**Three-phase cast resin dry-type transformer, 250 kVA**

**Who and why**
- Owners of commercial buildings and small plants need 400 V from a 10 kV supply, indoors and without oil.

**Duty**
- 10 kV to 400 V with neutral, 50 Hz, Dyn11, to IEC 60076-11.
- Ratio adjustable by ±2 × 2.5 %, isolated, with hand tools; within 0.5 % at each setting.
- Continuous full load at 40 °C ambient, without fans. Class F: winding rise up to 100 K.
- Total losses up to 3.8 kW, hot.
- LV fault current up to 10 kA, to suit the switchboard; cleared in 0.5 s.
- Tests: 75 kV impulse and 35 kV for one minute. Bare HV metal at least 120 mm from earthed metal.

**Room and handling**
- Locked, dry electrical room; no enclosure of its own.
- Up to 1,200 mm long, 900 mm deep, 1,150 mm high and 1,200 kg.
- Lifted by four slings up to 30° from vertical; any two may carry it all.

**Must mate with**
- HV cables at the front: M10 lugs, up to 100 N on each terminal.
- LV and neutral cables at the rear: M12 lugs.
- Site earth: M12 bolt.
- Floor: where anchoring is asked for, four M12 anchors on 660 × 730 mm, standing 22 mm out.
- Separate controller: a three-wire Pt100 signal from each phase, through one 12-pin M12 plug.

**Making**
- 300 a year.
- The maker is a transformer works with its own winding, core and resin shops.
- No press tools for the frame. New moulds only for parts that repeat within each unit.

**Design reasoning**

**What the ratings ask for**

At 250 kVA the LV side carries 361 A. Each delta-connected HV coil carries 8.3 A. Thirty LV turns at 231 V give 7.7 V a turn, so 10 kV needs 1,300 HV turns.

The 10 kA limit sets the leakage gap. From the LV winding's outside at radius 107 to the HV wire at 139.5 there are 32.5 mm. With a third of both windings' builds, the effective gap is about 48 mm. Over a 0.9 m mean turn and 0.56 m effective height this gives about 4.3 % reactance. I take 4.2 % impedance, which errs toward the higher fault current. The fault current is then 361 / 0.042 = 8.6 kA. I estimate the 18 kA peak to push the two coils of a limb apart with 12 kN along it.

**Spend depth, save length**

The anchors are 730 mm apart, so the feet are 800 long whatever the coils do. Depth is free; length is not.

A round limb of the same steel area would be about 178 mm across. With band, former and fitting room its LV bore radius becomes 94 instead of 83. Three coils, each 22 wider, stretch the frame from 1,075 to about 1,141. That fits, but it uses length and adds about 14 kg of yoke for no benefit.

I choose a limb 140 wide and 180 deep in seven packet widths, with oblong coils 330 wide on a 350 pitch. The rear half-circle has its centre further out, which makes room for the LV bars. Net steel is about 214 cm², so the flux density is 7.7 / (4.44 × 50 × 0.0214) = 1.62 T. The sheets are grain-oriented, mitred and step-lapped.

**Keeping volts apart inside the resin**

One full-height HV pack of eight layers would hold about 170 turns a layer. Neighbouring layers would then differ by up to 2 × 170 × 7.7 = 2.6 kV. Four sections hold at most 46 turns a layer, which brings this down to 0.7 kV across 0.3 mm of glass mesh.

Each section is one unbroken 2.36 mm copper wire. Eight layers bring its start and end out at the same face. The sections are wound in place on glass mesh and cast in epoxy under vacuum, with 3.5 mm of wall inside and outside the wire.

The LV winding is copper foil, 560 × 0.35 mm, at 361 / 196 = 1.8 A/mm². An 8 mm air duct splits it into two groups of 15 turns. Between LV and HV coils lie 28 mm, divided by a 2 mm glass cylinder into two 13 mm chimneys.

**Trimming the ratio with a spanner**

A tap switch would add contacts and a drive for a setting changed perhaps once. Six M8 inserts in each coil and one copper link do the job. The link joins neighbouring taps and leaves 1,364, 1,332, 1,300, 1,267 or 1,234 turns. Moulded caps close the four idle taps.

The link can swing on its pivot bolt between two settings. For the others it comes off.

**Holding the coils against 12 kN**

Each coil pair stands on four epoxy blocks and is pressed by four more. Twelve M10 screws in the upper clamps are set to 7 kN each. Each screw stands about midway between an HV and an LV silicone pad, so each coil gets 4 × 3.5 = 14 kN. The pads keep the pressure on as the coils grow and shrink.

This puts 28 kN on each limb. Passed through the core, it would try to lift the upper yoke out of its laced joints. Instead, two S355 tie plates a limb link the upper and lower clamps. At a plate's weakest section, beside the pin seat, the mean stress is 14,000 / (35 × 8) = 50 MPa. The pull lies 7 mm off the plate's middle, which adds up to 260 MPa of bending; how far core and clamp relieve this is still to be worked out.

**Squeezing the yokes from their ends**

Bolts through the core would cut its sheets, so the yoke studs pass beyond the limbs. Each end has 12 + 8 = 20 kN. If the packings bear at their middles, 270 mm inboard, the clamp bends with 5.4 kN m. A 100 × 50 × 6 tube then sees about 320 MPa beside the middle tie pin's hole, and the coils' pressure adds to it. Even S355 leaves under a tenth, so the wall must be checked with the packings' real bearing before release. A camber of 0.4° makes the clamps press the centre joint too. Plates inside the tubes spread the studs' pull.

The tubes are sawn, drilled, tapped and powder coated. Saddles, lugs and stud plates are laser cut, and the saddles folded on a press brake, so the frame needs no press tool.

**Terminals and earth**

Epoxy posts 120 long carry the HV studs on the front clamp. A 100 N cable pull at 23.5 mm from the collar puts about 52 MPa in the brass stud's 7.7 mm root. Sleeved copper tubes make the delta; the long one is cranked over the other two.

At the rear, 40 × 5 copper bars rise to M12 palms, held by epoxy stand-offs. One tinned strap earths the core. A bolted tie plate and a 35 mm² lead bring the upper frame to the foot with the M12 boss.

**Which parts earn a mould**

The blocks, posts and stand-offs repeat within each unit and are made by pressure gelation; the blocks have 1° of draft. Twelve caps a unit make 3,600 a year, enough for a small injection mould. Brass inserts are turned. Fasteners, lugs, heat-shrink tube, clips, Pt100 probes and their moulded socket are bought.

**Building from the floor up**

1. Stack the lower yoke and limbs on the feet, lay on the tie plates, and fit the lower clamps. Then band the limbs.
2. Set the lower blocks. Lower the HV coils, cylinders and LV coils, and wedge the LV coils on the limbs.
3. Place the upper blocks, lace in the upper yoke and lay the earth strap between its sheets.
4. Fit the upper clamps, tighten the yoke studs, then set and lock the pressure screws.
5. Add posts, earth bonds, neutral bar, links, delta rods, leads and probes.

**Check against the brief**

- Vector group: Dyn11 by the order of the delta; polarity to be tested.
- Ratio: met. 1,300 / 30 = 43.33 against 43.30 wanted; all five settings are within 0.1 %, inside 0.5 %.
- Losses: about 1,050 W in the LV foil and 1,620 W in the HV wire at 120 °C, from I²R, plus an estimated 700 W in the core. That is 3.37 kW, which leaves 430 W of the 3.8 kW for stray loss and bars; to be tested.
- Winding rise: to be tested. Each HV casting sheds about 540 W from 1.28 m², or 420 W/m².
- Fault current: 8.6 kA by calculation, inside 10 kA; impedance to be tested.
- Fault strength: to be tested. The hold of 14 kN exceeds the estimated thrust by only a sixth, so the thrust must first be calculated at the worst tap setting, and the screws must be set again after the first heat run.
- Earth fault: the 35 mm² lead reaches about 260 °C in 0.5 s. Its silicone cover is chosen for that, but it is the hottest point of the frame's earth path; to be tested. An LV fault to the core itself isn't covered: 8.6 kA through the core's 20 mm² strap is 430 A/mm², which would melt it within the 0.5 s. A thicker strap wouldn't cure this: it touches only two of the yoke's sheets, 2 × 105 × 0.3 = 63 mm² of steel, which 8.6 kA would burn too. As in other dry-type transformers, the strap only holds the core at earth potential, and a fault inside the unit is left to the HV protection. This stays open: the buyer must be asked how fast that clears such a fault, about 200 A at 10 kV.
- Voltage tests: to be tested. Neighbouring castings are only 20 mm apart; the field there needs calculating first, and a barrier sheet if the air can't bear it.
- HV clearance: met on nominal sizes, with about 140 mm at the lower coil terminals but exactly 120 mm at the posts. There is no reserve there, so the post's length may only vary upward.
- Size: met, 1,075 × 800 × 1,042 mm, inside 1,200 × 900 × 1,150 mm.
- Mass: estimated at 1,050 kg, inside 1,200 kg; to be weighed.
- Lift: two lugs carrying 1,200 kg at 30° see about 140 MPa in S355; whole frame to be proof-loaded.
- Cable pull: to be tested. The stud's root sees 52 MPa, but the post's single M10 fastening must also hold 14.6 N m at the frame.
- Connections: met, with M10 studs for HV, 13.5 mm holes for the M12 lugs of LV and neutral, an M12 earth boss and a 12-pin M12 socket for the controller. Each LV palm has one hole, and the stand-off's bolt is 57 mm below it, so lugs must point up or sideways.
- Anchors: met, 14 mm holes on 660 × 730. The nuts go in at the tube ends, 35 mm away; wall, washer and nut take 18.3 of the 22 mm.
- Temperature signal: met, one Pt100 in each LV coil. Probes and socket are replaced as one set.
- Making limits: met; no press tool for the frame, and every moulded part repeats within the unit.

design.py (build123d, millimetres) builds the pieces and their assembly, and ends with product, the parts list, where each made piece names the folder of its shop programs. Its other words: bodies: what moves as one, the first standing still; joins: how the copies of a body hold; joints: a tree, each at 0 in the pose drawn; stops: copies that meet at the end of a range; order: each copy with the way it comes from, and how far; show: about six seconds of the product at work; yearly: how many are made in a year; spec: the ratings, loads, sizes and flows of such a product; harnesses: wires and cables with their ends, holds and runs, cut to length. Part 1 of 3:

FILE: design.py
"""Three-phase cast resin dry-type transformer, 250 kVA, 10 kV +-2 x 2.5 % / 0.4 kV, Dyn11, 50 Hz, class F, AN."""
from collections import defaultdict
from functools import cache
from math import acos, asin, atan2, cos, degrees, hypot, radians, sin, sqrt, tan

from build123d import *


FRONT, REAR = -1, 1  # the HV side and the LV side
SIDES = (FRONT, REAR)
PITCH = 350
LIMBS = (-PITCH, 0, PITCH)
PHASES = "ABC"

# Ratings
KVA, HV_VOLTS, LV_VOLTS, HZ, KILOGRAMS = 250, 10000, 400, 50, 1050
LV_TURNS, FOIL_T, HV_WIRE, SHEET_T = 30, 0.35, 2.36, 0.3
# The core works at 1.6 T and 7.7 V a turn; the impedance is 4.2 %. Each half of an HV winding has three taps, and the link
# on 2-3, 3-4, 4-5, 5-6 or 6-7 leaves 1364, 1332, 1300, 1267 or 1234 turns in circuit, for 10.5 to 9.5 kV
FAULT_THRUST = 12000  # newtons with which a short circuit of 18 kA peak drives the two coils of a limb apart along it

# Base
GAUGE = 660
FOOT_L, FOOT_W, FOOT_H, FOOT_WALL, FOOT_R = 800, 80, 40, 5, 6
# The transformer stands on its feet by its own weight; it is anchored only where the site asks for it, as against earthquakes.
ANCHOR_D, ANCHOR_SPAN = 14, 730  # for M12 anchors, set beforehand to stand 22 out of the floor; nut and spanner go in at the tube's end
FOOT_ACCESS_D = 32  # in the underside
FOOT_PAD_T, FOOT_PAD_SLOT, FOOT_PAD_PROUD = 2, 18, 2
SADDLE_H, SADDLE_T = 20, 5  # the wall carries the core's weight in a lift
EARTH_Y, EARTH_D, EARTH_L, EARTH_THREAD_L = 370, 25, 22, 18

# Core: seven packets to each side, as (strip width, half the stack up to its outer face)
STEPS = ((140, 47), (130, 59), (120, 67), (105, 76), (90, 83), (75, 87), (60, 90))
CORE_W, CORE_HALF = STEPS[0][0], STEPS[-1][1]
LAP_STEPS, LAP, BOOKS = 7, 3, (7, 2, 1, 1, 1, 1, 1)  # step-lap: places in a cycle, shift between two, books of strips in each packet
WINDOW = 635
LIMB_L = WINDOW + CORE_W  # between the yokes' centre lines
LOWER_YOKE_Z = FOOT_H + FOOT_PAD_T + CORE_W / 2
UPPER_YOKE_Z = LOWER_YOKE_Z + LIMB_L
TIE_W, TIE_MARGIN = 60, 4  # the insulation stands out all round its tie plate, for creepage to the core
TIE_T, TIE_END, TIE_STRIP_T = 8, 26, 2
TIE_PIN_D, TIE_PIN_OUT, TIE_PIN_PLAY, TIE_PIN_SEAT = 30, 7, 2, 25  # the LV coils pass over the upper pins
SPIGOT_PLAY, WELD_BEVEL = 0.2, 4  # welded pins in their seats
LEAD_IN, MOUTH = 1, 0.3  # chamfers on ends and on threads
EDGE_BREAK = 0.4  # on the sawn ends of feet and neutral bar, which hands meet
PACKING_L, PACKING_H, PACKING_T = 275, 45, TIE_T + TIE_STRIP_T
CRADLE_L, STEP_PACKING_L, STAIR_PLAY = 60, 100, 0.5  # stepped laminate blocks that bear on the yokes' packets
STEP_PACKING_X = 325  # of the outer ones, inside the limbs' tips
BAND_W, BAND_T, BAND_PITCH, BANDS = 30, 0.8, 160, 4
STRAP_X, STRAP_Y, STRAP_W, STRAP_T, STRAP_R, STRAP_CORNER_R = -120, 71, 25, 0.8, 0.8, 2
STRAP_DROP, STRAP_BOLT_Y, STRAP_END = 90, 117, 9  # it reaches down past a yoke packing, which pinches it
COVER_L, COVER_W, COVER_T = 800, 130, 1  # on the upper yoke, between the limbs' tips

# Clamps
CLAMP_L, CLAMP_H, CLAMP_W, CLAMP_R = 1075, 100, 50, 9
CLAMP_WALL = 6
CLAMP_CAMBER = 0.4  # degrees by which a free clamp bulges toward the yoke; the studs draw it straight, so it presses the centre joint
CLAMP_IN = CORE_HALF + PACKING_T
CLAMP_Y = CLAMP_IN + CLAMP_W / 2
CLAMP_OUT = CLAMP_IN + CLAMP_W
LOWER_Z = FOOT_H + FOOT_PAD_T + SADDLE_H
UPPER_Z = LOWER_Z + 800
TOP_Z = UPPER_Z + CLAMP_H
STUD_PAIR = ((435, 73), (459, 32))  # the one nearer the coils is set to 12 kN and the other to 8, against the roll from the coils' pressure
YOKE_STUDS = [(end * x, z) for end in (-1, 1) for x, z in STUD_PAIR]
YOKE_STUD_L, ACCESS_D = 280, 26  # the openings pass an 18 mm socket
STUD_PLATE_X = sum(x for x, _ in STUD_PAIR) / 2
STUD_PLATE_L, STUD_PLATE_H, STUD_PLATE_T, STUD_PLATE_R, STUD_PLATE_NOTCH = 76, 80, 10, 5, (40, 12)
LOWER_PIN_H, UPPER_PIN_H = 50, 32  # tie pins and packings, above the clamp's underside
TIE_SPAN = UPPER_Z + UPPER_PIN_H - LOWER_Z - LOWER_PIN_H - TIE_PIN_PLAY  # the coils' pressure draws the pins against their holes
TIE_L = TIE_SPAN + 2 * TIE_END
TIE_Z = (UPPER_Z + UPPER_PIN_H + LOWER_Z + LOWER_PIN_H) / 2
EYE_X, EYE_BASE, EYE_TOP, EYE_H, EYE_T, EYE_D, EYE_HOLE_H = 280, 76, 50, 62, 10, 22, 37
END_HOLE_X, END_HOLE_EDGE, END_HOLE_D = 520, 20, 8
CLEAR = {6: 6.6, 8: 9, 10: 11, 12: 13.5}  # clearance holes
THREAD = {6: (1, 5), 8: (1.25, 6.8), 10: (1.5, 8.5), 12: (1.75, 10.2)}  # pitch, tap drill

# Earthing: the centre limb's rear tie plate is bolted to both LV clamps, and a lead joins the lower one to the foot with the boss
BOND_SPAN, BOND_BEYOND, BOND_ACCESS_D = 40, 17, 22  # two bolts M8 beyond each pin, and the openings for their socket
BOND_HOLE_D = CLEAR[8] + TIE_PIN_PLAY  # the pins carry the load
JUMPER_X, JUMPER_H, JUMPER_ANGLE, JUMPER_Y = -500, 20, 35, 0

# Coil supports. Each pressure screw stands midway between its two pads and is set to 7 kN, so each coil is held with 14 kN.
BLOCK_IN, BLOCK_OUT, BLOCK_W, BLOCK_H, BLOCK_CHAMFER, BLOCK_R = 43, 50, 45, 32, 15, 2  # the ends are measured from the screw
LOWER_BLOCK_IN, LOWER_BLOCK_OUT, LOWER_BLOCK_W, LOWER_BLOCK_CHAMFER = 54, 48, 40, 5
LOWER_BLOCK_CLIP = (9, 15)  # the corner next to the limb
BLOCK_PIN_R, LOWER_BLOCK_ANGLE = 128, 45
PRESSURE_R, PRESSURE_Y, PRESSURE_SCREW_L = 122, 116, 35
BLOCK_SKEW = 25  # the lower blocks are turned off the coil's radius, to lie along their clamp
RIB_H, RIB_PLAY, GROOVE_PLAY, DRAFT = 12, 1, 0.4, 1
CYLINDER_END_PLAY, TROUGH_W, TROUGH_R = 3, 14, 6  # the upper blocks bridge the cylinder, with no sharp notch under the screw
BLOCK_HOLE_D, BLOCK_HOLE_DEPTH, RECESS_D, RECESS_DEPTH = CLEAR[10], 14, 31, 1
BLOCK_PIN_D, BLOCK_PIN_OUT, BLOCK_PIN_SEAT, BEAD_ROOM_D, BEAD_ROOM_H = 10, 12, 8, 20, 3
PAD_T, PAD_R, PAD_GRIP, SEAT_RIM = 8, 2, 0.8, 3  # silicone of 70 Shore A
LV_SEAT, LOWER_LV_SEAT, HV_SEAT, LOWER_HV_SEAT = (82, 106), (82, 107), (138, 163), (137, 164)  # inner and outer radius
PAD_PROUD, PAD_SQUEEZE = 4, 1.6  # the pressure screws squeeze the pads, which are drawn that far into what they press
SEAT_DEPTH = PAD_T - PAD_SQUEEZE - PAD_PROUD
SHIM_T, SHIM_ARC, SHIM_WEB_ARC, LOWER_SHIM_ANGLE = 3, 30, 18, 36

# Coils are oblong: half circles about two centres, the rear one further out for the LV bars
COIL_H = 600
COIL_Z = LOWER_Z + CLAMP_H + BLOCK_H + PAD_PROUD
COIL_TOP = COIL_Z + COIL_H
CENTRE = {FRONT: -27, REAR: 35}
UPPER_BLOCK_ANGLE = {side: degrees(acos((PRESSURE_Y - abs(CENTRE[side])) / PRESSURE_R)) for side in SIDES}
FORMER_T, LV_IN, DUCT_IN, DUCT_OUT, LV_OUT, WRAP_T = 1, 83, 91, 99, 107, 1
FOIL_W, DUCT_BRIDGE, STICK_W, STICK_R, STICKS = 560, 64, 6, 2, 9  # sticks in a half circle
WEDGE_W, WEDGE_T, WEDGE_PITCH = 16, LV_IN - FORMER_T - CORE_W / 2 - BAND_T, 34  # each is dressed to a tight fit at assembly
EDGE_H, SEAL_H = (COIL_H - FOIL_W) / 2, 5
CYLINDER_IN, CYLINDER_T, CYLINDER_PROUD = 121, 2, 5
HV_IN, HV_OUT, HV_EDGE_R = 136, 165, 2
WINDING_IN, MESH_T, MESH_H, MESH_WINDOW = 139.5, 1, 580, (104, 520)
ENAMELLED_D, INTERLAYER_T = 2.45, 0.3  # two plies of glass mesh lie under each layer of wire
LINE_LAYERS, TAP_LAYERS = (43, 43, 43, 43, 43, 42, 42, 42), (46, 46, 46, 46, 46, 46, 33, 32)  # turns, from the bore outward
LAYER_PITCH = ENAMELLED_D + INTERLAYER_T
WINDING_OUT = WINDING_IN + len(LINE_LAYERS) * LAYER_PITCH
SECTION_LAYERS = (LINE_LAYERS, TAP_LAYERS, TAP_LAYERS, LINE_LAYERS)
SECTION_NAMES = ("HV bottom section", "HV lower tap section", "HV upper tap section", "HV top section")
SECTIONS, SECTION_H, SECTION_GAP = len(SECTION_NAMES), 117, 14
SECTION_Z = [COIL_H / 2 + (k - SECTIONS / 2) * (SECTION_H + SECTION_GAP) + SECTION_GAP / 2 for k in range(SECTIONS)]
FILLER_H = SECTION_Z[0] - (COIL_H - MESH_H) / 2
FACE_Y, FACE_W, FACE_STEP, FACE_DRAFT, FACE_R, FACET_X = -205, 116, 10, 3, 3, 110
BOSS_FOOT_D, BOSS_TOP_D, BOSS_H, BOSS_BLEND, BOSS_EDGE_R, INSERT_PROUD = 30, 26, 20, 5, 1, 0.5
TERMINAL_Y = FACE_Y - BOSS_H - INSERT_PROUD
TERMINAL_MID, LINE_SPAN, TAP_COLUMNS, TAP_PITCH = 289, 400, 45, 42
LINE_ENDS = {end: (0, TERMINAL_MID + end * LINE_SPAN / 2) for end in (1, -1)}
TAPS = {(column, row): (column * TAP_COLUMNS / 2, TERMINAL_MID + (row + column / 4) * TAP_PITCH) for column in (1, -1) for row in (1, 0, -1)}
INSERT_D, COIL_INSERT_L, POST_INSERT_L, INSERT_CROSS = 16, 32, 26, 27
INSERT_GROOVE = (1, 18, 4)  # depth, distance from the face and width
INSERT_THREAD_L, INSERT_CHIP_ROOM, INSERT_TAIL_R, INSERT_KNURL = 18, 3, 2, (4, 18)
# A tail is the winding's own wire, doubled and twisted: an uncut loop drawn out at a tap, or the wire's end folded back.
# It leaves its layer's edge, passes out through the gap beside its section, and is brazed only in its insert, 50 or more along the wire.
TAIL_D, TAIL_PLAY, TAIL_BEND, TAIL_OFF, TAIL_ROOT = 2 * ENAMELLED_D, 0.1, 6, 4, 3
TAIL_LAP, TAIL_BARE, TAIL_SLEEVE_D = 10, 4, 6  # in the insert; between insert and sleeve
TAIL_Y = TERMINAL_Y + INSERT_CROSS
BOW_LANE, BOW_H = 6, 20  # tails 4 and 5 come out beside their inserts, and get their length from a bow
# Each terminal's place, the section and the layer whose last turn it leads out, and the x at which its tail leaves that turn.
# Taps 2 to 7 zigzag upward, and each column cuts out none, one and two layers from below; tails 3 and 6 pass round their columns
TAILS = {
    "A": (LINE_ENDS[1], 3, 8, 0), "X": (LINE_ENDS[-1], 0, 8, 0),
    "2": (TAPS[-1, -1], 1, 8, -TAP_COLUMNS / 2), "3": (TAPS[1, -1], 2, 8, TAP_COLUMNS),
    "4": (TAPS[-1, 0], 1, 7, -BOW_LANE), "5": (TAPS[1, 0], 2, 7, BOW_LANE),
    "6": (TAPS[-1, 1], 1, 6, -TAP_COLUMNS), "7": (TAPS[1, 1], 2, 6, TAP_COLUMNS / 2),
}
# The starts of two sections come out from the bore in a sleeve each, and meet only in a brazed lap at their tips
START_LANE, START_APART, START_SLEEVE_D = TAP_COLUMNS / 2, 5, 3.5
START_RUN, START_JOG, START_LAP = 40, 10, 15
NOTCH_W, NOTCH_DEPTH, NOTCH_WEB = 12, 13, 3  # in the spacers, for tails and starts

# HV connections
POST_H, POST_L = 77, 120
WELD_STUD_L, WELD_BASE_D, WELD_BASE_L, WELD_COLLAR_D, WELD_COLLAR_H = 20, 7.9, 5, 11.5, 3  # RD M10 to ISO 13918, for the posts
FOOT_INSERT_D, FOOT_INSERT_L, FOOT_INSERT_THREAD_L = 20, 32, 23
WELD_RECESS = (13, 4)  # diameter and depth in the foot insert, which clear the weld's collar
POST_STUD_L, COLLAR_D, COLLAR_T = 48, 22, 2.5
SHANK_D, SHANK_L, SHANK_R = 14, 56, 5  # it reaches into the post's thick body, and screens the air at the collar
SHANK_GROOVE, SHANK_KNURL, RELIEF_D, RELIEF_W = (11, 40, 6), (12, 34), 7.7, 3
POST_FLANK = ((50, 0), (50, 34), (38, 78), (36, 96), (45, 102), (45, POST_L))  # diameter, height
TAG_T, TAG_W, TAG_H, TAG_DROP, TAG_NECK = 1, 26, 19, 39, 10
LUG_W, LUG_T, LUG_HOLE, LUG_PALM, LUG_NECK, LUG_L, LUG_D, ROD_START = 19, 3, 10.5, 12, 20, 42, 12.5, 22
ROD_D, SLEEVE_D, CUFF_D, CUFF_START, CUFF_END = 8, 13.5, 16, 14, 48
SHRINK = 0.04  # heat-shrink tubes grip, and are drawn that far into the copper
LEAD_ANGLE, LEAD_STRAIGHT, LEAD_BEND = 40, 62, 65
TUBE_D, TUBE_WALL, TUBE_SKIN, TUBE_BARE, TIP_R, TIP_TRIM = 12, 1.5, 0.6, 22, 10, 4
PALM_W, PALM_T, PALM_TIP, PALM_TAPER, SHORT_PALM, LONG_PALM = 18, 2 * TUBE_WALL, 12, 1.2 * TUBE_D, 40, 24
CROSS_START = 50  # the crank lies in the round tube, not at the palm's root
CROSS_END, CROSS_OUT, CROSS_SAG, CROSS_BEND = 122, 135, 12, 18
LINK_W, LINK_T = 19, 3
LINK_L = hypot(TAP_COLUMNS, TAP_PITCH / 2)
LINK_SWING = 2 * degrees(atan2(TAP_PITCH / 2, TAP_COLUMNS))
CAP_D, CAP_H, CAP_R = 24, 12, 9
FLUTES, FLUTE_R, FLUTE_DEPTH, FLUTE_LEAN = 12, 1.5, 0.6, 30
CAP_WALL, CAP_STEM, CAP_RUN_OUT, CAP_CORE = 2, 16, 1, 4

# LV connections
BAR_W, BAR_T, BAR_EDGE_R, BAR_BEND, BAR_SLOPE, BAR_SLEEVE_T = 40, 5, 1, 10, 20, 1
START_FLAT, FINISH_FLAT = 110, 135  # each bar lies on a flat, within the round of former or winding
START_Y, FINISH_Y = START_FLAT + BAR_T / 2, FINISH_FLAT + BAR_T / 2
BAR_FOOT_Z = COIL_Z + EDGE_H
STANDOFF_L, STANDOFF_END_D, STANDOFF_D, STANDOFF_RIBS, STANDOFF_Z = 60, 36, 50, 3, 965
BRACKET_X, BRACKET_Y, BRACKET_L, BRACKET_W = 185, 175, 60, 40
NEUTRAL_Y = BRACKET_Y + STANDOFF_L + BAR_T / 2
RISER_Y = NEUTRAL_Y + BAR_T
PHASE_Y = RISER_Y + STANDOFF_L + BAR_T
NEUTRAL_Z, NEUTRAL_PAD_X, PHASE_TOP = TOP_Z + 45, -88, TOP_Z + 80
NEUTRAL_L, NEUTRAL_BARE = 2 * PITCH + BAR_W, BAR_W + 4
RISER = (START_Y, COIL_TOP + 37, RISER_Y, NEUTRAL_Z + BAR_W / 2)  # y in the coil, height of the knee, y outside, top
PHASE_BAR = (FINISH_Y, COIL_TOP + 27, PHASE_Y, PHASE_TOP)

# Temperature probes
POCKET_D, POCKET_BORE, POCKET_L, POCKET_ANGLE = DUCT_OUT - DUCT_IN, 6, 100, -28
PLUG_L, PLUG_PLAY = 8, 0.1
PROBE_D, PROBE_L, PROBE_CABLE_D = 4, 30, 2.5  # short, so that it draws out under the clamp for voltage tests
PROBE_STRAIGHT, PROBE_OFF = 30, 6  # each cable runs straight at its pocket and its clip, and stands off the clamp
PROBE_LEADS, PROBE_SPANS = (256, 269, 248), (262, 108, 262, 76, 101)  # cut lengths up to the first clip, and from each clip on
PROBE_SUNK = POCKET_L - PLUG_L - PROBE_L
POCKET_AT = Vector(0, CENTRE[REAR], COIL_TOP) + Vector(sin(radians(POCKET_ANGLE)), cos(radians(POCKET_ANGLE))) * (DUCT_IN + POCKET_D / 2)
SOCKET_D, SOCKET_L, SOCKET_NOSE_D, SOCKET_NOSE_L, SOCKET_PROUD = 15, 38, 12, 9, 1
# Cushioned clips on the upper LV clamp's rear face, as (x and height of the screw, bore); the last one holds the socket
CLIP_HIGH, CLIP_LOW = 56, 40
CLIPS = [(-316, CLIP_HIGH, 3), (-54, CLIP_HIGH, 3), (54, CLIP_HIGH, 5), (316, CLIP_HIGH, 5), (390, CLIP_LOW, 5), (END_HOLE_X, CLIP_LOW, SOCKET_D)]
CLIP_W, CLIP_WALL, CLIP_TAB_T = 15, 2, 1.5

# Blank self-adhesive labels, as (width, height, x, z)
LABEL_T = 0.3
CLAMP_LABEL = (118, 66, 150, UPPER_Z + 54)
COIL_LABEL = (96, 59, 0, COIL_TOP - 33)
PROBE_LABEL = (200, 48, 0, COIL_TOP - 30)
DANGER_LABEL = (156, 240, 0, COIL_Z + COIL_H / 2)

# Standard parts
HEXAGON = {6: (10, 4, 5.2), 8: (13, 5.3, 6.8), 10: (16, 6.4, 8.4), 12: (18, 7.5, 10.8)}  # across flats, head, nut
THIN_NUT_H = 5
WASHERS = {
    "Washer M8": (8.4, 16, 1.6), "Washer M12": (13, 24, 2.5), "Large washer M10": (10.5, 30, 2.5),
    "Spring washer M10": (10.2, 18.1, 2.2), "Spring washer M12": (12.2, 21.1, 2.5),
    "Conical washer M6": (6.4, 14, 1.5), "Conical washer M8": (8.4, 18, 2), "Conical washer M10": (10.5, 23, 2.5),
    "Conical washer M12": (13, 29, 3), "Brass washer M10": (10.5, 20, 2),
}
POST_LUG_Y = -CLAMP_OUT - POST_L - COLLAR_T - TAG_T - WASHERS["Brass washer M10"][2] - THIN_NUT_H

ON_FLOOR = (Align.CENTER, Align.CENTER, Align.MIN)
HANGING = (Align.CENTER, Align.CENTER, Align.MAX)
UPRIGHT = (Align.CENTER, Align.MIN)


# ---------------------------------------------------------------- outlines and paths

def oblong(radius):
    """The plan of a coil surface about its limb."""
    with BuildSketch(mode=Mode.PRIVATE) as plan:
        with Locations((0, (CENTRE[REAR] + CENTRE[FRONT]) / 2)):
            SlotCenterToCenter(CENTRE[REAR] - CENTRE[FRONT], 2 * radius, rotation=90)
    return plan.sketch


def flatted(radius, flat, over_bar=False):
    """An oblong with a flat at its rear, or the way of a layer that is drawn taut over a bar on that flat."""
    whole, half = oblong(radius), sqrt(radius**2 - (flat - CENTRE[REAR]) ** 2)
    with BuildSketch(mode=Mode.PRIVATE) as plan:
        add(whole)
        with Locations((0, flat)):
            Rectangle(2 * radius, radius, align=UPRIGHT, mode=Mode.SUBTRACT)
            if over_bar:
                Polygon((-half, 0), (half, 0), (BAR_W / 2, BAR_T), (-BAR_W / 2, BAR_T), align=None)
    return plan.sketch


def ring(outside, bore, height):
    with BuildPart() as part:
        with BuildSketch():
            add(outside)
            add(bore, mode=Mode.SUBTRACT)
        extrude(amount=height)
    return part.part


def oblong_tube(inner, outer, height):
    return ring(oblong(outer), oblong(inner), height)


def bent(points, radius):
    """The centre line of a rod or bar with one bend radius."""
    points = [Vector(p) for p in points]
    with BuildLine(mode=Mode.PRIVATE) as line:
        start = points[0]
        for before, corner, after in zip(points, points[1:], points[2:]):
            back, on = (before - corner).normalized(), (after - corner).normalized()
            half = radians(back.get_angle(on)) / 2
            leg = radius / tan(half)
            Line(start, corner + back * leg)
            start = corner + on * leg
            ThreePointArc(corner + back * leg, corner + (back + on).normalized() * (radius / sin(half) - radius), start)
        Line(start, points[-1])
    return line.wire()


def block_rays(side, angle):
    """Centre of the coil's arc and the outward way, for the left and the right block of each coil on one clamp."""
    return [(Vector(x, CENTRE[side]), Vector(0, side).rotate(Axis.Z, hand * angle)) for x in LIMBS for hand in (-1, 1)]


def block_pins(side):
    return [centre + way * BLOCK_PIN_R for centre, way in block_rays(side, LOWER_BLOCK_ANGLE)]


def pressure_points(side):
    return [centre + way * PRESSURE_R for centre, way in block_rays(side, UPPER_BLOCK_ANGLE[side])]


def layer_radius(layer):
    """To the middle of the wire; layer 1 lies at the bore."""
    return WINDING_IN + layer * LAYER_PITCH - ENAMELLED_D / 2


def layer_edge(k, layer, lane):
    """The point of section k's end face beside which a layer ends, and the way out of that face. The two sections of a half start at
    the gap between them, and every layer runs the whole width; a glass cord spaces the turns of the tap layers out."""
    way = 1 if (k + layer) % 2 == 0 else -1
    return Vector(lane, CENTRE[FRONT] - sqrt(layer_radius(layer) ** 2 - lane**2), SECTION_Z[k] + SECTION_H * (way > 0)), Vector(0, 0, way)


def tail_corners(terminal):
    """Centre line of a tail in the coil's frame: out through the gap, and under the coil's face to its insert's axis."""
    (x, z), k, layer, lane = TAILS[terminal]
    edge, way = layer_edge(k, layer, lane)
    root, bow = edge + way * TAIL_OFF, z - way.Z * BOW_H
    turns = [] if lane == x else [(lane, z)] if abs(lane) > abs(x) else [(lane, bow), (x, bow)]
    return [root, *(Vector(across, TAIL_Y, height) for across, height in ((lane, root.Z), *turns, (x, z)))]


def start_corners(k):
    """Centre line of a section's start: from its first layer to the middle of the gap, out, and under the face to the lap."""
    end, hand = 1 if k >= SECTIONS / 2 else -1, (-1) ** k
    far_edge, way = layer_edge(k, 1, -end * START_LANE)
    edge = far_edge - way * SECTION_H + Vector(hand * START_APART / 2, 0)
    gap = edge - way * (SECTION_GAP / 2)
    lap_x = far_edge.X + hand * (ENAMELLED_D + TAIL_PLAY / 2) / 2
    stations = ((gap.X, 0), (gap.X, START_RUN), (lap_x, START_RUN + START_JOG), (lap_x, START_RUN + START_JOG + START_LAP))
    return [edge, gap, *(Vector(x, TAIL_Y, gap.Z + end * run) for x, run in stations)]


# ---------------------------------------------------------------- base and clamps

def make_foot():
    """Its top is tapped M12: the foot bolts are locked in it as studs, and the joint is retightened at the nuts in the saddles."""
    with BuildPart() as foot:
        with BuildSketch(Plane.XZ), Locations((0, FOOT_H / 2)):
            RectangleRounded(FOOT_W, FOOT_H, FOOT_R)
            RectangleRounded(FOOT_W - 2 * FOOT_WALL, FOOT_H - 2 * FOOT_WALL, FOOT_R - FOOT_WALL, mode=Mode.SUBTRACT)
        extrude(amount=FOOT_L / 2, both=True)
        chamfer(foot.edges().filter_by(Plane.XZ), EDGE_BREAK)
        for z, span, d in ((FOOT_H - FOOT_WALL, 2 * CLAMP_Y, 12), (0, 2 * CLAMP_Y, FOOT_ACCESS_D), (0, ANCHOR_SPAN, ANCHOR_D)):
            with BuildSketch(Plane.XY.offset(z)), GridLocations(0, span, 1, 2):
                Circle(d / 2)
            extrude(amount=FOOT_WALL, mode=Mode.SUBTRACT)
        with Locations(Plane.YZ.offset(-FOOT_W / 2) * Pos(JUMPER_Y, FOOT_H / 2)):
            Hole(10 / 2, FOOT_WALL)  # M10 for the earth lead
    return foot.part


def make_foot_pad():
    """Insulates the lower yoke from the foot."""
    with BuildPart() as pad:
        with BuildSketch():
            Rectangle(FOOT_W, 2 * (CLAMP_OUT + FOOT_PAD_PROUD))
            with GridLocations(0, 2 * CLAMP_OUT, 1, 2):
                SlotCenterToCenter(CLAMP_W, FOOT_PAD_SLOT, rotation=90, mode=Mode.SUBTRACT)
        extrude(amount=FOOT_PAD_T)
    return pad.part


# Stepped blocks, as (y of each riser with its step's height, y of the back, length); y is measured from the yoke's middle
CRADLE = [(half + STAIR_PLAY, (CORE_W - width) / 2) for (_, half), (width, _) in zip(STEPS, STEPS[1:-1])], CLAMP_IN, CRADLE_L
STEP_PACKING = (sorted((width / 2 + STAIR_PLAY, CLAMP_IN - half) for (_, half), (width, _) in zip(STEPS[1:], STEPS[2:-1])),
                STEPS[1][0] / 2, STEP_PACKING_L)


def stair(steps, back, length):
    with BuildPart() as block:
        with BuildSketch(Plane.YZ), Locations((back, 0)):
            for y, height in steps:
                Rectangle(back - y, height, align=(Align.MAX, Align.MIN))
        extrude(amount=length / 2, both=True)
    return block.part


def make_yoke_cradle():
    """Carries the lower yoke's narrower packets on the foot, which would else hang by friction."""
    return stair(*CRADLE)


def make_step_packing():
    """Backs the top of an upper clamp against a joint of the core, toward which studs, coil pressure and slings all tip it."""
    return stair(*STEP_PACKING)


def make_saddle():
    with BuildPart() as saddle:
        with BuildSketch(Plane.XZ):
            with Locations((0, SADDLE_H)):
                RectangleRounded(FOOT_W, 2 * SADDLE_H, 2 * SADDLE_T)
                RectangleRounded(FOOT_W - 2 * SADDLE_T, 2 * (SADDLE_H - SADDLE_T), SADDLE_T, mode=Mode.SUBTRACT)
            Rectangle(FOOT_W, SADDLE_H, align=UPRIGHT, mode=Mode.INTERSECT)
        extrude(amount=CLAMP_W / 2, both=True)
        Hole(CLEAR[12] / 2)
    return saddle.part


def wall_holes(pin_h, inner=(), outer=()):
    """The holes (x, z, d) in a clamp's inner and outer wall: those named, and those for yoke studs and tie pins."""
    return ([*inner, *((x, z, CLEAR[12]) for x, z in YOKE_STUDS), *((x, pin_h, TIE_PIN_D + TIE_PIN_PLAY) for x in LIMBS)],
            [*outer, *((x, z, ACCESS_D) for x, z in YOKE_STUDS)])


def bond_holes(pin_h, end):
    """The holes in an LV clamp's inner and outer wall for the bolts of the earthing tie plate."""
    z = pin_h + end * (BOND_BEYOND - TIE_PIN_PLAY / 2)
    return [[(hand * BOND_SPAN / 2, z, d) for hand in (-1, 1)] for d in (BOND_HOLE_D, BOND_ACCESS_D)]


LOWER_BOND, UPPER_BOND = bond_holes(LOWER_PIN_H, -1), bond_holes(UPPER_PIN_H, 1)
LOWER_WALLS = {FRONT: wall_holes(LOWER_PIN_H), REAR: wall_holes(LOWER_PIN_H, *LOWER_BOND)}
UPPER_WALLS = {
    FRONT: wall_holes(UPPER_PIN_H, [(-END_HOLE_X, CLAMP_H - END_HOLE_EDGE, END_HOLE_D)]),
    REAR: wall_holes(UPPER_PIN_H, [(-END_HOLE_X, END_HOLE_EDGE, END_HOLE_D), *UPPER_BOND[0]], UPPER_BOND[1]),
}


def block_pin_seats(side):
    return [Vector(p.X, p.Y - side * CLAMP_Y, CLAMP_H) for p in block_pins(side)]


def pressure_seats(side):
    return [Vector(p.X, p.Y - side * CLAMP_Y) for p in pressure_points(side)]


def clamp_tube(side, inner, outer):
    """A yoke clamp along x, standing on z = 0, with the holes of its two tall walls."""
    with BuildPart() as tube:
        with BuildSketch(Plane.YZ), Locations((0, CLAMP_H / 2)):
            RectangleRounded(CLAMP_W, CLAMP_H, CLAMP_R)
            RectangleRounded(CLAMP_W - 2 * CLAMP_WALL, CLAMP_H - 2 * CLAMP_WALL, CLAMP_R - CLAMP_WALL, mode=Mode.SUBTRACT)
        extrude(amount=CLAMP_L / 2, both=True)
        for holes, way in ((inner, -side), (outer, side)):
            with BuildSketch(Plane.XZ):
                for x, z, d in holes:
                    with Locations((x, z)):
                        Circle(d / 2)
            extrude(amount=CLAMP_W, dir=(0, way, 0), mode=Mode.SUBTRACT)
    return tube.part


def lower_clamp(side):
    tube = clamp_tube(side, *LOWER_WALLS[side])
    with BuildPart() as clamp:
        add(tube)
        with Locations(block_pin_seats(side)):
            Hole(BLOCK_PIN_SEAT / 2, CLAMP_WALL)
    return clamp.part


def upper_clamp(side):
    tube = clamp_tube(side, *UPPER_WALLS[side])
    with BuildPart() as clamp:
        add(tube)
        with Locations(pressure_seats(side)):
            Hole(10 / 2, CLAMP_WALL)  # M10 for the pressure screws
    return clamp.part


def make_lower_hv_clamp():
    return lower_clamp(FRONT)


def make_lower_lv_clamp():
    tube = lower_clamp(REAR)
    with BuildPart() as clamp:
        add(tube)
        with Locations(Plane.XZ.offset(CLAMP_W / 2) * Pos(JUMPER_X, JUMPER_H)):
            Hole(10 / 2, CLAMP_WALL)  # M10 for the earth lead
    return clamp.part


def make_upper_hv_clamp():
    return upper_clamp(FRONT)


def make_upper_lv_clamp():
    tube = upper_clamp(REAR)
    with BuildPart() as clamp:
        add(tube)
        with Locations([Plane((x, CLAMP_W / 2, z), z_dir=(0, 1, 0)) for x, z, _ in CLIPS]):
            Hole(6 / 2, CLAMP_WALL)  # M6 for the probe cables' clips
        with Locations((STRAP_X, STRAP_BOLT_Y - CLAMP_Y, CLAMP_H)):
            Hole(6 / 2, CLAMP_WALL)  # M6 for the core's earth
    return clamp.part


def make_stud_plate():
    """Lies inside a clamp and spreads the pull of two yoke studs over its wall; the notch clears a pressure screw."""
    with BuildPart() as part:
        with BuildSketch() as outline:
            Rectangle(STUD_PLATE_L, STUD_PLATE_H)
            with Locations((-STUD_PLATE_L / 2, -STUD_PLATE_H / 2)):
                Rectangle(*STUD_PLATE_NOTCH, align=Align.MIN, mode=Mode.SUBTRACT)
            fillet(outline.vertices(), STUD_PLATE_R)
            with Locations([(x - STUD_PLATE_X, z - CLAMP_H / 2) for x, z in STUD_PAIR]):
                Circle(CLEAR[12] / 2, mode=Mode.SUBTRACT)
        extrude(amount=STUD_PLATE_T)
    return part.part


def make_lifting_lug():
    with BuildPart() as lug:
        with BuildSketch() as outline:
            Polygon((-EYE_BASE / 2, 0), (EYE_BASE / 2, 0), (EYE_TOP / 2, EYE_H), (-EYE_TOP / 2, EYE_H), align=None)
            fillet(outline.vertices().group_by(Axis.Y)[-1], 3)
            with Locations((0, EYE_HOLE_H)):
                Circle(EYE_D / 2, mode=Mode.SUBTRACT)
        extrude(amount=EYE_T)
    return lug.part


def pin(d, length, seat_d, seat_l, bevel, lead):
    """A pin whose spigot stands on z = 0; it is welded into its seat with the shoulder home."""
    with BuildPart() as part:
        Cylinder((seat_d - SPIGOT_PLAY) / 2, seat_l, align=ON_FLOOR)
        with Locations((0, 0, seat_l)):
            Cylinder(d / 2, length, align=ON_FLOOR)
        chamfer(part.edges().sort_by(Axis.Z)[0], bevel)
        chamfer(part.edges().sort_by(Axis.Z)[-1], lead)
    return part.part


def make_block_pin():
    return pin(BLOCK_PIN_D, BLOCK_PIN_OUT, BLOCK_PIN_SEAT, CLAMP_WALL, LEAD_IN, LEAD_IN)


def make_earth_boss():
    """Tapped M12 for the earthing bolt."""
    with BuildPart() as boss:
        Cylinder(EARTH_D / 2, EARTH_L, align=ON_FLOOR)
        chamfer(boss.edges().sort_by(Axis.Z)[-1], LEAD_IN)
        with Locations((0, 0, EARTH_L)):
            CounterSinkHole(12 / 2, 12 / 2 + MOUTH, EARTH_THREAD_L, counter_sink_angle=90)
            Hole(THREAD[12][1] / 2)
    return boss.part


def make_neutral_bracket():
    """An angle whose heel is the origin."""
    hole_h = NEUTRAL_Z - TOP_Z
    path = bent([(0, -BRACKET_L, BAR_T / 2), (0, -BAR_T / 2, BAR_T / 2), (0, -BAR_T / 2, hole_h + BRACKET_W / 2)], 1.5 * BAR_T)
    with BuildPart() as bracket:
        with BuildSketch(Plane.XZ.offset(BRACKET_L)):
            Rectangle(BRACKET_W, BAR_T, align=UPRIGHT)
        sweep(path=path)
        with Locations(Plane.XZ * Pos(0, hole_h)):
            Hole(CLEAR[10] / 2)
    return bracket.part


# ---------------------------------------------------------------- core

def books():
    """The books of strips from the front of the core to its rear, as (y of the rear face, thickness, width, shift along the strip)."""
    faces = [0, *(half for _, half in STEPS)]
    rear = [(inner + (k + 1) * (outer - inner) / count, (outer - inner) / count, width)
            for inner, (width, outer), count in zip(faces, STEPS, BOOKS) for k in range(count)]
    front = [(thickness - y, thickness, width) for y, thickness, width in reversed(rear)]
    return [(*book, (k % LAP_STEPS - LAP_STEPS // 2) * LAP) for k, book in enumerate(front + rear)]


def stepped(outline):
    """A step-lapped stack of mitred strips that lie square to y; outline gives a strip's corners from half its width and its shift.
    Each book bridges the joints of the next, and the strips' tips stand out at the core's corners."""
    with BuildPart() as stack:
        for y, thickness, width, shift in books():
            with BuildSketch(Plane.XZ.offset(-y)):
                Polygon(*outline(width / 2, shift), align=None)
            extrude(amount=thickness)
    return stack.part


def make_lower_yoke():
    return stepped(lambda w, s: [(s - PITCH - w, -w), (s + PITCH + w, -w), (s + PITCH - w, w), (w - s, w), (0, s), (s - w, w), (s + w - PITCH, w)])


def make_upper_yoke():
    lower = make_lower_yoke()
    with BuildPart() as yoke:
        add(lower, rotation=(180, 0, 0))
        with Locations((STRAP_X, STRAP_Y, TOP_Z - STRAP_DROP - UPPER_YOKE_Z)):
            Box(STRAP_W, STRAP_T, STRAP_DROP, align=ON_FLOOR, mode=Mode.SUBTRACT)  # no sheet is cut: they bow round the earth strap
    return yoke.part


def make_outer_limb():
    return stepped(lambda w, s: [(-w, s + w), (w, s - w), (w, s + LIMB_L + w), (-w, s + LIMB_L - w)])


def make_centre_limb():
    return stepped(lambda w, s: [(0, s), (w, s + w), (w, s + LIMB_L - w), (0, s + LIMB_L), (-w, s + LIMB_L - w), (-w, s + w)])


def plate(length, width, thickness):
    with BuildPart() as part:
        with BuildSketch():
            Rectangle(length, width)
        extrude(amount=thickness)
    return part.part


def make_tie_plate():
    with BuildPart() as tie:
        with BuildSketch():
            RectangleRounded(TIE_W, TIE_L, 3)
        extrude(amount=TIE_T)
        with GridLocations(0, TIE_SPAN, 1, 2):
            Hole(TIE_PIN_SEAT / 2)
    return tie.part


BOND_THREADS = GridLocations(BOND_SPAN, TIE_SPAN + 2 * BOND_BEYOND, 2, 2).locations


def make_earthing_tie_plate():
    """Tapped M8 and bolted to bare seats on both LV clamps; its 480 mm2 earth the upper frame and the core."""
    plain = make_tie_plate()
    with BuildPart() as tie:
        add(plain)
        with Locations(BOND_THREADS):
            Hole(8 / 2)
    return tie.part


def make_tie_pin():
    return pin(TIE_PIN_D, TIE_PIN_OUT, TIE_PIN_SEAT, TIE_T, WELD_BEVEL, LEAD_IN)


def make_tie_insulation():
    return plate(TIE_W + 2 * TIE_MARGIN, TIE_L + 2 * TIE_MARGIN, TIE_STRIP_T)


def make_yoke_packing():
    return plate(PACKING_L, PACKING_H, PACKING_T)


def make_yoke_cover():
    """Keeps dust and dropped parts off the edges of the upper yoke's sheets."""
    return plate(COVER_L, COVER_W, COVER_T)


def make_limb_band():
    """Glass tape drawn taut over the corners of the wide packets and the tie plates."""
    quarter = [(width / 2, half) for width, half in STEPS[:5]] + [(TIE_W / 2, CLAMP_IN)]
    upper = quarter + [(-x, y) for x, y in reversed(quarter)]
    corners = upper + [(-x, -y) for x, y in upper]
    with BuildPart() as band:
        with BuildSketch():
            Polygon(*corners, align=None)
            offset(amount=BAND_T)
            Polygon(*corners, align=None, mode=Mode.SUBTRACT)
        extrude(amount=BAND_W / 2, both=True)
    return band.part


def make_core_wedge():
    """Centres the LV coil on the limb's bands and backs its flat sides, which a short circuit drives inward."""
    return plate(WEDGE_T, WEDGE_W, COIL_H)


def make_core_earth_strap():
    """The core's one earth; the origin is its hole on top of the clamp."""
    y = STRAP_Y - STRAP_BOLT_Y
    path = bent([(0, y, -STRAP_DROP), (0, y, STRAP_T / 2), (0, STRAP_END, STRAP_T / 2)], STRAP_R + STRAP_T / 2)
    with BuildPart() as strap:
        with BuildSketch(Plane.XY.offset(-STRAP_DROP)), Locations((0, y)):
            Rectangle(STRAP_W, STRAP_T)
        sweep(path=path)
        ends = strap.faces().sort_by(Axis.Z)[0], strap.faces().sort_by(Axis.Y)[-1]
        fillet([edge for end in ends for edge in end.edges().sort_by(SortBy.LENGTH)[:2]], STRAP_CORNER_R)
        Hole(CLEAR[6] / 2)
    return strap.part


# ---------------------------------------------------------------- coil supports

# A block lies along x with its screw or pin at the origin, and its pads keep that origin.
RADIAL_CENTRE = Vector(-PRESSURE_R, 0)  # of the coils' arcs
SKEW_CENTRE = Vector(-BLOCK_PIN_R, 0).rotate(Axis.Z, -BLOCK_SKEW)


def radial_seat(inner, outer):
    """The corners of a pad in an upper block."""
    half = BLOCK_W / 2 - SEAT_RIM
    return [(r - PRESSURE_R, y) for r, y in ((inner, -half), (outer, -half), (outer, half), (inner, half))]


def skew_seat(inner, outer):
    """The corners of a pad in a lower block, which the coil's end crosses aslant; the block's inner end may cut one off."""
    half, end = LOWER_BLOCK_W / 2 - SEAT_RIM, SEAT_RIM - LOWER_BLOCK_IN
    corners = [(SKEW_CENTRE.X + sqrt(r**2 - (y - SKEW_CENTRE.Y) ** 2), y) for r, y in ((inner, -half), (outer, -half), (outer, half), (inner, half))]
    if corners[0][0] >= end:
        return corners
    return [(end, -half), *corners[1:], (end, SKEW_CENTRE.Y - sqrt(inner**2 - (end - SKEW_CENTRE.X) ** 2))]


PADS = {"HV pad": radial_seat(*HV_SEAT), "LV pad": radial_seat(*LV_SEAT)}
LOWER_PADS = {"Lower HV pad": skew_seat(*LOWER_HV_SEAT), "Lower LV pad": skew_seat(*LOWER_LV_SEAT)}
SEAT_FLOORS = (BLOCK_H - SEAT_DEPTH, BLOCK_H - SHIM_T - SEAT_DEPTH)  # of the HV pad and the LV pad


def pad_outline(corners):
    with BuildSketch(mode=Mode.PRIVATE) as outline:
        Polygon(*corners, align=None)
        fillet(outline.vertices(), PAD_R)
    return outline.sketch


def coil_block(corners, bevel, centre, pads, holes, groove_w=CYLINDER_T + 2 * GROOVE_PLAY, end_play=0):
    """The rib keeps the two coils apart and its groove takes the cylinder; a pad's seat lies to each side, the inner one a shim lower."""
    floor = BLOCK_H + PAD_PROUD - CYLINDER_PROUD - end_play
    rib_in = LV_OUT + WRAP_T + RIB_PLAY
    seats = [pad_outline(pad) for pad in pads.values()]
    with BuildPart() as block:
        with BuildSketch(Plane.XY.offset(BLOCK_H)) as parting:
            Polygon(*corners, align=None)
            fillet(parting.vertices().group_by(Axis.X)[-1], BLOCK_R)
        extrude(amount=-BLOCK_H, taper=DRAFT)
        chamfer(block.edges().group_by(Axis.Z)[0].sort_by(Axis.X)[0], bevel)
        with BuildSketch(Plane.XY.offset(BLOCK_H)):
            with Locations(centre):
                Circle(HV_IN - RIB_PLAY)
                Circle(rib_in, mode=Mode.SUBTRACT)
            Polygon(*corners, align=None, mode=Mode.INTERSECT)
        extrude(amount=RIB_H, taper=DRAFT)
        with Locations(centre + Vector(0, 0, BLOCK_H)):
            Cone(rib_in - SHIM_T * tan(radians(DRAFT)), rib_in, SHIM_T, align=HANGING, mode=Mode.SUBTRACT)
        with BuildSketch(Plane.XZ.offset(-centre.Y)) as groove:
            with Locations((centre.X + CYLINDER_IN + CYLINDER_T / 2, floor)):
                Trapezoid(groove_w + 2 * BLOCK_H * tan(radians(DRAFT)), BLOCK_H, 90 + DRAFT, align=UPRIGHT)
            if end_play:
                fillet(groove.vertices().group_by(Axis.Y)[0], TROUGH_R)
        revolve(axis=Axis(centre, (0, 0, 1)), mode=Mode.SUBTRACT)
        for seat, height in zip(seats, SEAT_FLOORS):
            with BuildSketch(Plane.XY.offset(height)):
                offset(seat, amount=-PAD_GRIP / 2)
            extrude(amount=SEAT_DEPTH, mode=Mode.SUBTRACT)
        with Locations(Rot(180, 0, 0)):
            for d, depth in holes:
                Hole(d / 2, depth)
    return block.part


def make_support_block():
    """Presses on top of the coils; the recess takes the washer under the pressure screw's head."""
    half = BLOCK_W / 2
    corners = [(-BLOCK_IN, -half), (BLOCK_OUT, -half), (BLOCK_OUT, half), (-BLOCK_IN, half)]
    return coil_block(corners, BLOCK_CHAMFER, RADIAL_CENTRE, PADS, [(RECESS_D, RECESS_DEPTH)], TROUGH_W, CYLINDER_END_PLAY)


def make_right_lower_block():
    """Carries the coils; the recess clears the fillet weld round its pin."""
    half, (along, across) = LOWER_BLOCK_W / 2, LOWER_BLOCK_CLIP
    corners = [(-LOWER_BLOCK_IN, -half), (LOWER_BLOCK_OUT, -half), (LOWER_BLOCK_OUT, half), (along - LOWER_BLOCK_IN, half), (-LOWER_BLOCK_IN, half - across)]
    return coil_block(corners, LOWER_BLOCK_CHAMFER, SKEW_CENTRE, LOWER_PADS, [(BLOCK_HOLE_D, BLOCK_HOLE_DEPTH), (BEAD_ROOM_D, BEAD_ROOM_H)])


def make_left_lower_block():
    right = make_right_lower_block()
    with BuildPart() as block:
        mirror(right, about=Plane.XZ)
    return block.part


def make_pad(name):
    """Silicone, pushed into its tighter seat; it keeps the pressure on while the coils warm and cool."""
    outline = pad_outline((PADS | LOWER_PADS)[name])
    with BuildPart() as pad:
        extrude(outline, amount=PAD_T)
    return pad.part


def make_lv_shim():
    """Spreads a pad's load over both groups of turns; it is slotted from each end, so that it covers no more of the air duct than its pad.
    The upper ones are picked from sheet of 2 to 4, to bring each LV coil level with its HV coil. The origin is the centre of the coil's arc."""
    inner, outer = LV_IN - FORMER_T, LV_OUT + WRAP_T
    duct_r, duct_w = (DUCT_IN + DUCT_OUT) / 2, DUCT_OUT - DUCT_IN
    slot_end = SHIM_WEB_ARC / 2 + degrees(duct_w / 2 / duct_r)
    with BuildPart() as shim:
        with BuildSketch(Plane.XZ.rotated((0, 0, -SHIM_ARC / 2))), Locations((inner, 0)):
            Rectangle(outer - inner, SHIM_T, align=Align.MIN)
        revolve(axis=Axis.Z, revolution_arc=SHIM_ARC)
        fillet(shim.edges().filter_by(Axis.Z), PAD_R)
        with BuildSketch():
            for end in (-1, 1):
                with BuildLine(mode=Mode.PRIVATE) as duct:
                    CenterArc((0, 0), duct_r, end * slot_end, end * SHIM_ARC)
                SlotArc(duct.edge(), duct_w)
        extrude(amount=SHIM_T, dir=(0, 0, 1), mode=Mode.SUBTRACT)
    return shim.part


def make_insulating_cylinder():
    return oblong_tube(CYLINDER_IN, CYLINDER_IN + CYLINDER_T, COIL_H + 2 * CYLINDER_PROUD)

# ---------------------------------------------------------------- LV coil and bars

def make_lv_former():
    """Lines the winding's bore all round; the start bar lies on its flat."""
    return ring(flatted(LV_IN, START_FLAT), flatted(LV_IN - FORMER_T, START_FLAT - FORMER_T), COIL_H)


def lv_build(height):
    """Two groups of 15 turns with an air duct between. At the rear the foil crosses over, and the outer group runs straight
    from stick to stick, so the finish bar takes nothing from the gap to the HV coil."""
    solid = ring(flatted(LV_OUT, FINISH_FLAT), flatted(LV_IN, START_FLAT, over_bar=True), height)
    duct_out, duct_in = oblong(DUCT_OUT), oblong(DUCT_IN)
    with BuildPart() as build:
        add(solid)
        with BuildSketch() as duct:
            add(duct_out)
            add(duct_in, mode=Mode.SUBTRACT)
            Rectangle(DUCT_BRIDGE, FINISH_Y, align=UPRIGHT, mode=Mode.SUBTRACT)
            fillet(duct.vertices().sort_by(Axis.Y)[-4:], STICK_R)
        extrude(amount=height, mode=Mode.SUBTRACT)
    return build.part


def make_lv_winding():
    """Copper foil with 0.18 prepreg between the turns."""
    return lv_build(FOIL_W)


def make_lv_edge_packing():
    """Glass felt wound in beside the foil."""
    return lv_build(EDGE_H - SEAL_H)


def make_lv_end_seal():
    """Resin poured over the felt, between the rims of the prepreg; it keeps damp from the foil's edges and carries the shims."""
    return lv_build(SEAL_H)


def make_duct_stick():
    """It ends with the foil, so the duct is an open ring at each end of the coil, through which air reaches the chimneys behind the pads.
    Silicone plugs prolong it while the felt is wound and the seals are poured, and are drawn once the coil is cured."""
    with BuildPart() as stick:
        with BuildSketch():
            RectangleRounded(DUCT_OUT - DUCT_IN, STICK_W, STICK_R)
        extrude(amount=FOIL_W)
    return stick.part


def make_lv_wrap():
    """Glass cloth round the winding, taut over the finish bar."""
    inside = flatted(LV_OUT, FINISH_FLAT, over_bar=True)
    with BuildPart() as wrap:
        with BuildSketch():
            offset(inside, amount=WRAP_T)
            add(inside, mode=Mode.SUBTRACT)
        extrude(amount=COIL_H)
    return wrap.part


def make_probe_pocket():
    """Leads the temperature probe down between the two groups of turns, to the winding's hottest height."""
    with BuildPart() as pocket:
        Cylinder(POCKET_D / 2, POCKET_L, align=HANGING)
        Hole(POCKET_BORE / 2)
    return pocket.part


def make_pocket_plug():
    """Stops the probe, and keeps the cooling air from it."""
    with BuildPart() as plug:
        Cylinder((POCKET_BORE - PLUG_PLAY) / 2, PLUG_L, align=ON_FLOOR)
    return plug.part


def bar_corners(bar, start=BAR_FOOT_Z, short=0):
    """Centre line of an LV bar from its foot in the coil: up, out under the clamp, and up again."""
    inner, knee, outer, top = bar
    reach = outer - inner
    heights = ((0, start), (0, knee), (reach, knee + reach * tan(radians(BAR_SLOPE))), (reach, top - short))
    return [Vector(0, y, z - BAR_FOOT_Z) for y, z in heights]


def lv_bar(bar):
    path = bent(bar_corners(bar), BAR_BEND)
    with BuildPart() as part:
        with BuildSketch():
            RectangleRounded(BAR_W, BAR_T, BAR_EDGE_R)
        sweep(path=path)
        with Locations(Plane.XZ * Pos(0, bar[3] - BAR_W / 2 - BAR_FOOT_Z)):
            Hole(CLEAR[12] / 2)  # palm for one lug M12: hole 13.5, 20 from the end, as in DIN 43673
        with Locations(Plane.XZ * Pos(0, STANDOFF_Z - BAR_FOOT_Z)):
            Hole(CLEAR[10] / 2)
    return part.part


def bar_sleeve(bar, standoff_side):
    """Heat-shrink tube, cut away where the stand-off and the washer seat on the copper."""
    path = bent(bar_corners(bar, COIL_TOP + 2, BAR_W + 2), BAR_BEND)
    seat = Plane((0, bar[2] - bar[0], STANDOFF_Z - BAR_FOOT_Z), x_dir=(1, 0, 0), z_dir=(0, standoff_side, 0))
    with BuildPart() as sleeve:
        with BuildSketch(Plane.XY.offset(COIL_TOP + 2 - BAR_FOOT_Z)):
            RectangleRounded(BAR_W + 2 * BAR_SLEEVE_T, BAR_T + 2 * BAR_SLEEVE_T, BAR_SLEEVE_T)
            Rectangle(BAR_W - 2 * SHRINK, BAR_T, mode=Mode.SUBTRACT)
        sweep(path=path)
        with Locations(seat.offset(BAR_T / 2 - BAR_SLEEVE_T)):
            Box(2 * BAR_W, STANDOFF_END_D + 1, BAR_T, align=ON_FLOOR, mode=Mode.SUBTRACT)
        with Locations(seat):
            Cylinder((WASHERS["Large washer M10"][1] + 1) / 2, BAR_T, align=HANGING, mode=Mode.SUBTRACT)
    return sleeve.part


def make_phase_bar():
    return lv_bar(PHASE_BAR)


def make_neutral_riser():
    return lv_bar(RISER)


def make_phase_bar_sleeve():
    return bar_sleeve(PHASE_BAR, FRONT)


def make_riser_sleeve():
    return bar_sleeve(RISER, REAR)


def make_neutral_bar():
    with BuildPart() as bar:
        with BuildSketch(Plane.YZ):
            RectangleRounded(BAR_T, BAR_W, BAR_EDGE_R)
        extrude(amount=NEUTRAL_L / 2, both=True)
        chamfer(bar.edges().filter_by(Plane.YZ), EDGE_BREAK)
        with BuildSketch(Plane.XZ):
            with Locations([(x, 0) for x in (*LIMBS, NEUTRAL_PAD_X)]):
                Circle(CLEAR[12] / 2)
            with GridLocations(2 * BRACKET_X, 0, 2, 1):
                Circle(CLEAR[10] / 2)
        extrude(amount=BAR_T / 2, both=True, mode=Mode.SUBTRACT)
    return bar.part


def make_neutral_sleeve(left, right):
    """Heat-shrink tube between two tinned joints of the neutral bar."""
    with BuildPart() as sleeve:
        with BuildSketch(Plane.YZ.offset(left + NEUTRAL_BARE / 2)):
            RectangleRounded(BAR_T + 2 * BAR_SLEEVE_T, BAR_W + 2 * BAR_SLEEVE_T, BAR_SLEEVE_T)
            Rectangle(BAR_T, BAR_W - 2 * SHRINK, mode=Mode.SUBTRACT)
        extrude(amount=right - left - NEUTRAL_BARE)
        with Locations(Plane.XZ), GridLocations(2 * BRACKET_X, 0, 2, 1):
            Cylinder((STANDOFF_END_D + 1) / 2, BAR_T, align=ON_FLOOR, mode=Mode.SUBTRACT)
            Cylinder((WASHERS["Large washer M10"][1] + 1) / 2, BAR_T, align=HANGING, mode=Mode.SUBTRACT)
    return sleeve.part


# ---------------------------------------------------------------- inserts and insulators

def insert_body(length, diameter=INSERT_D):
    """A brass insert below its contact face at z = 0; the resin locks into its groove."""
    groove_depth, groove_at, groove_w = INSERT_GROOVE
    with BuildPart() as body:
        with BuildSketch(Plane.XZ):
            Rectangle(diameter / 2, length, align=(Align.MIN, Align.MAX))
            with Locations((diameter / 2 - groove_depth, -groove_at)):
                Rectangle(diameter, groove_w, align=(Align.MIN, Align.MAX), mode=Mode.SUBTRACT)
        revolve(axis=Axis.Z)
        fillet(body.edges().sort_by(Axis.Z)[0], INSERT_TAIL_R)
    return body.part


def insert(size, length, cross_hole=False, diameter=INSERT_D, depth=INSERT_THREAD_L):
    drill = THREAD[size][1]
    floor = depth + INSERT_CHIP_ROOM
    body = insert_body(length, diameter)
    with BuildPart() as part:
        add(body)
        with BuildSketch(Plane.XZ):
            Polygon((0, 0), (0, -floor - drill / 2 / tan(radians(59))), (drill / 2, -floor), (drill / 2, -depth),
                    (size / 2, -depth), (size / 2, -MOUTH), (size / 2 + MOUTH, 0), align=None)
        revolve(axis=Axis.Z, mode=Mode.SUBTRACT)
        if cross_hole:
            with Locations(Plane.YZ * Pos(0, -INSERT_CROSS)):
                Hole((TAIL_D + TAIL_PLAY) / 2)  # the tail goes in at one end, and the braze is fed in at the other until it is full
    return part.part


def make_line_insert():
    return insert(10, COIL_INSERT_L, cross_hole=True)


def make_tap_insert():
    return insert(8, COIL_INSERT_L, cross_hole=True)


def make_post_insert():
    return insert(10, POST_INSERT_L)


def make_foot_insert():
    """In an HV post's foot. Its counterbore takes the collar of the stud's weld, so the post screws home on the clamp."""
    radius, depth = WELD_RECESS[0] / 2, WELD_RECESS[1]
    tapped = insert(10, FOOT_INSERT_L, diameter=FOOT_INSERT_D, depth=FOOT_INSERT_THREAD_L)
    with BuildPart() as part:
        add(tapped)
        with BuildSketch(Plane.XZ):
            Polygon((0, 0), (0, -depth - radius / tan(radians(59))), (radius, -depth), (radius, -MOUTH), (radius + MOUTH, 0), align=None)
        revolve(axis=Axis.Z, mode=Mode.SUBTRACT)
    return part.part
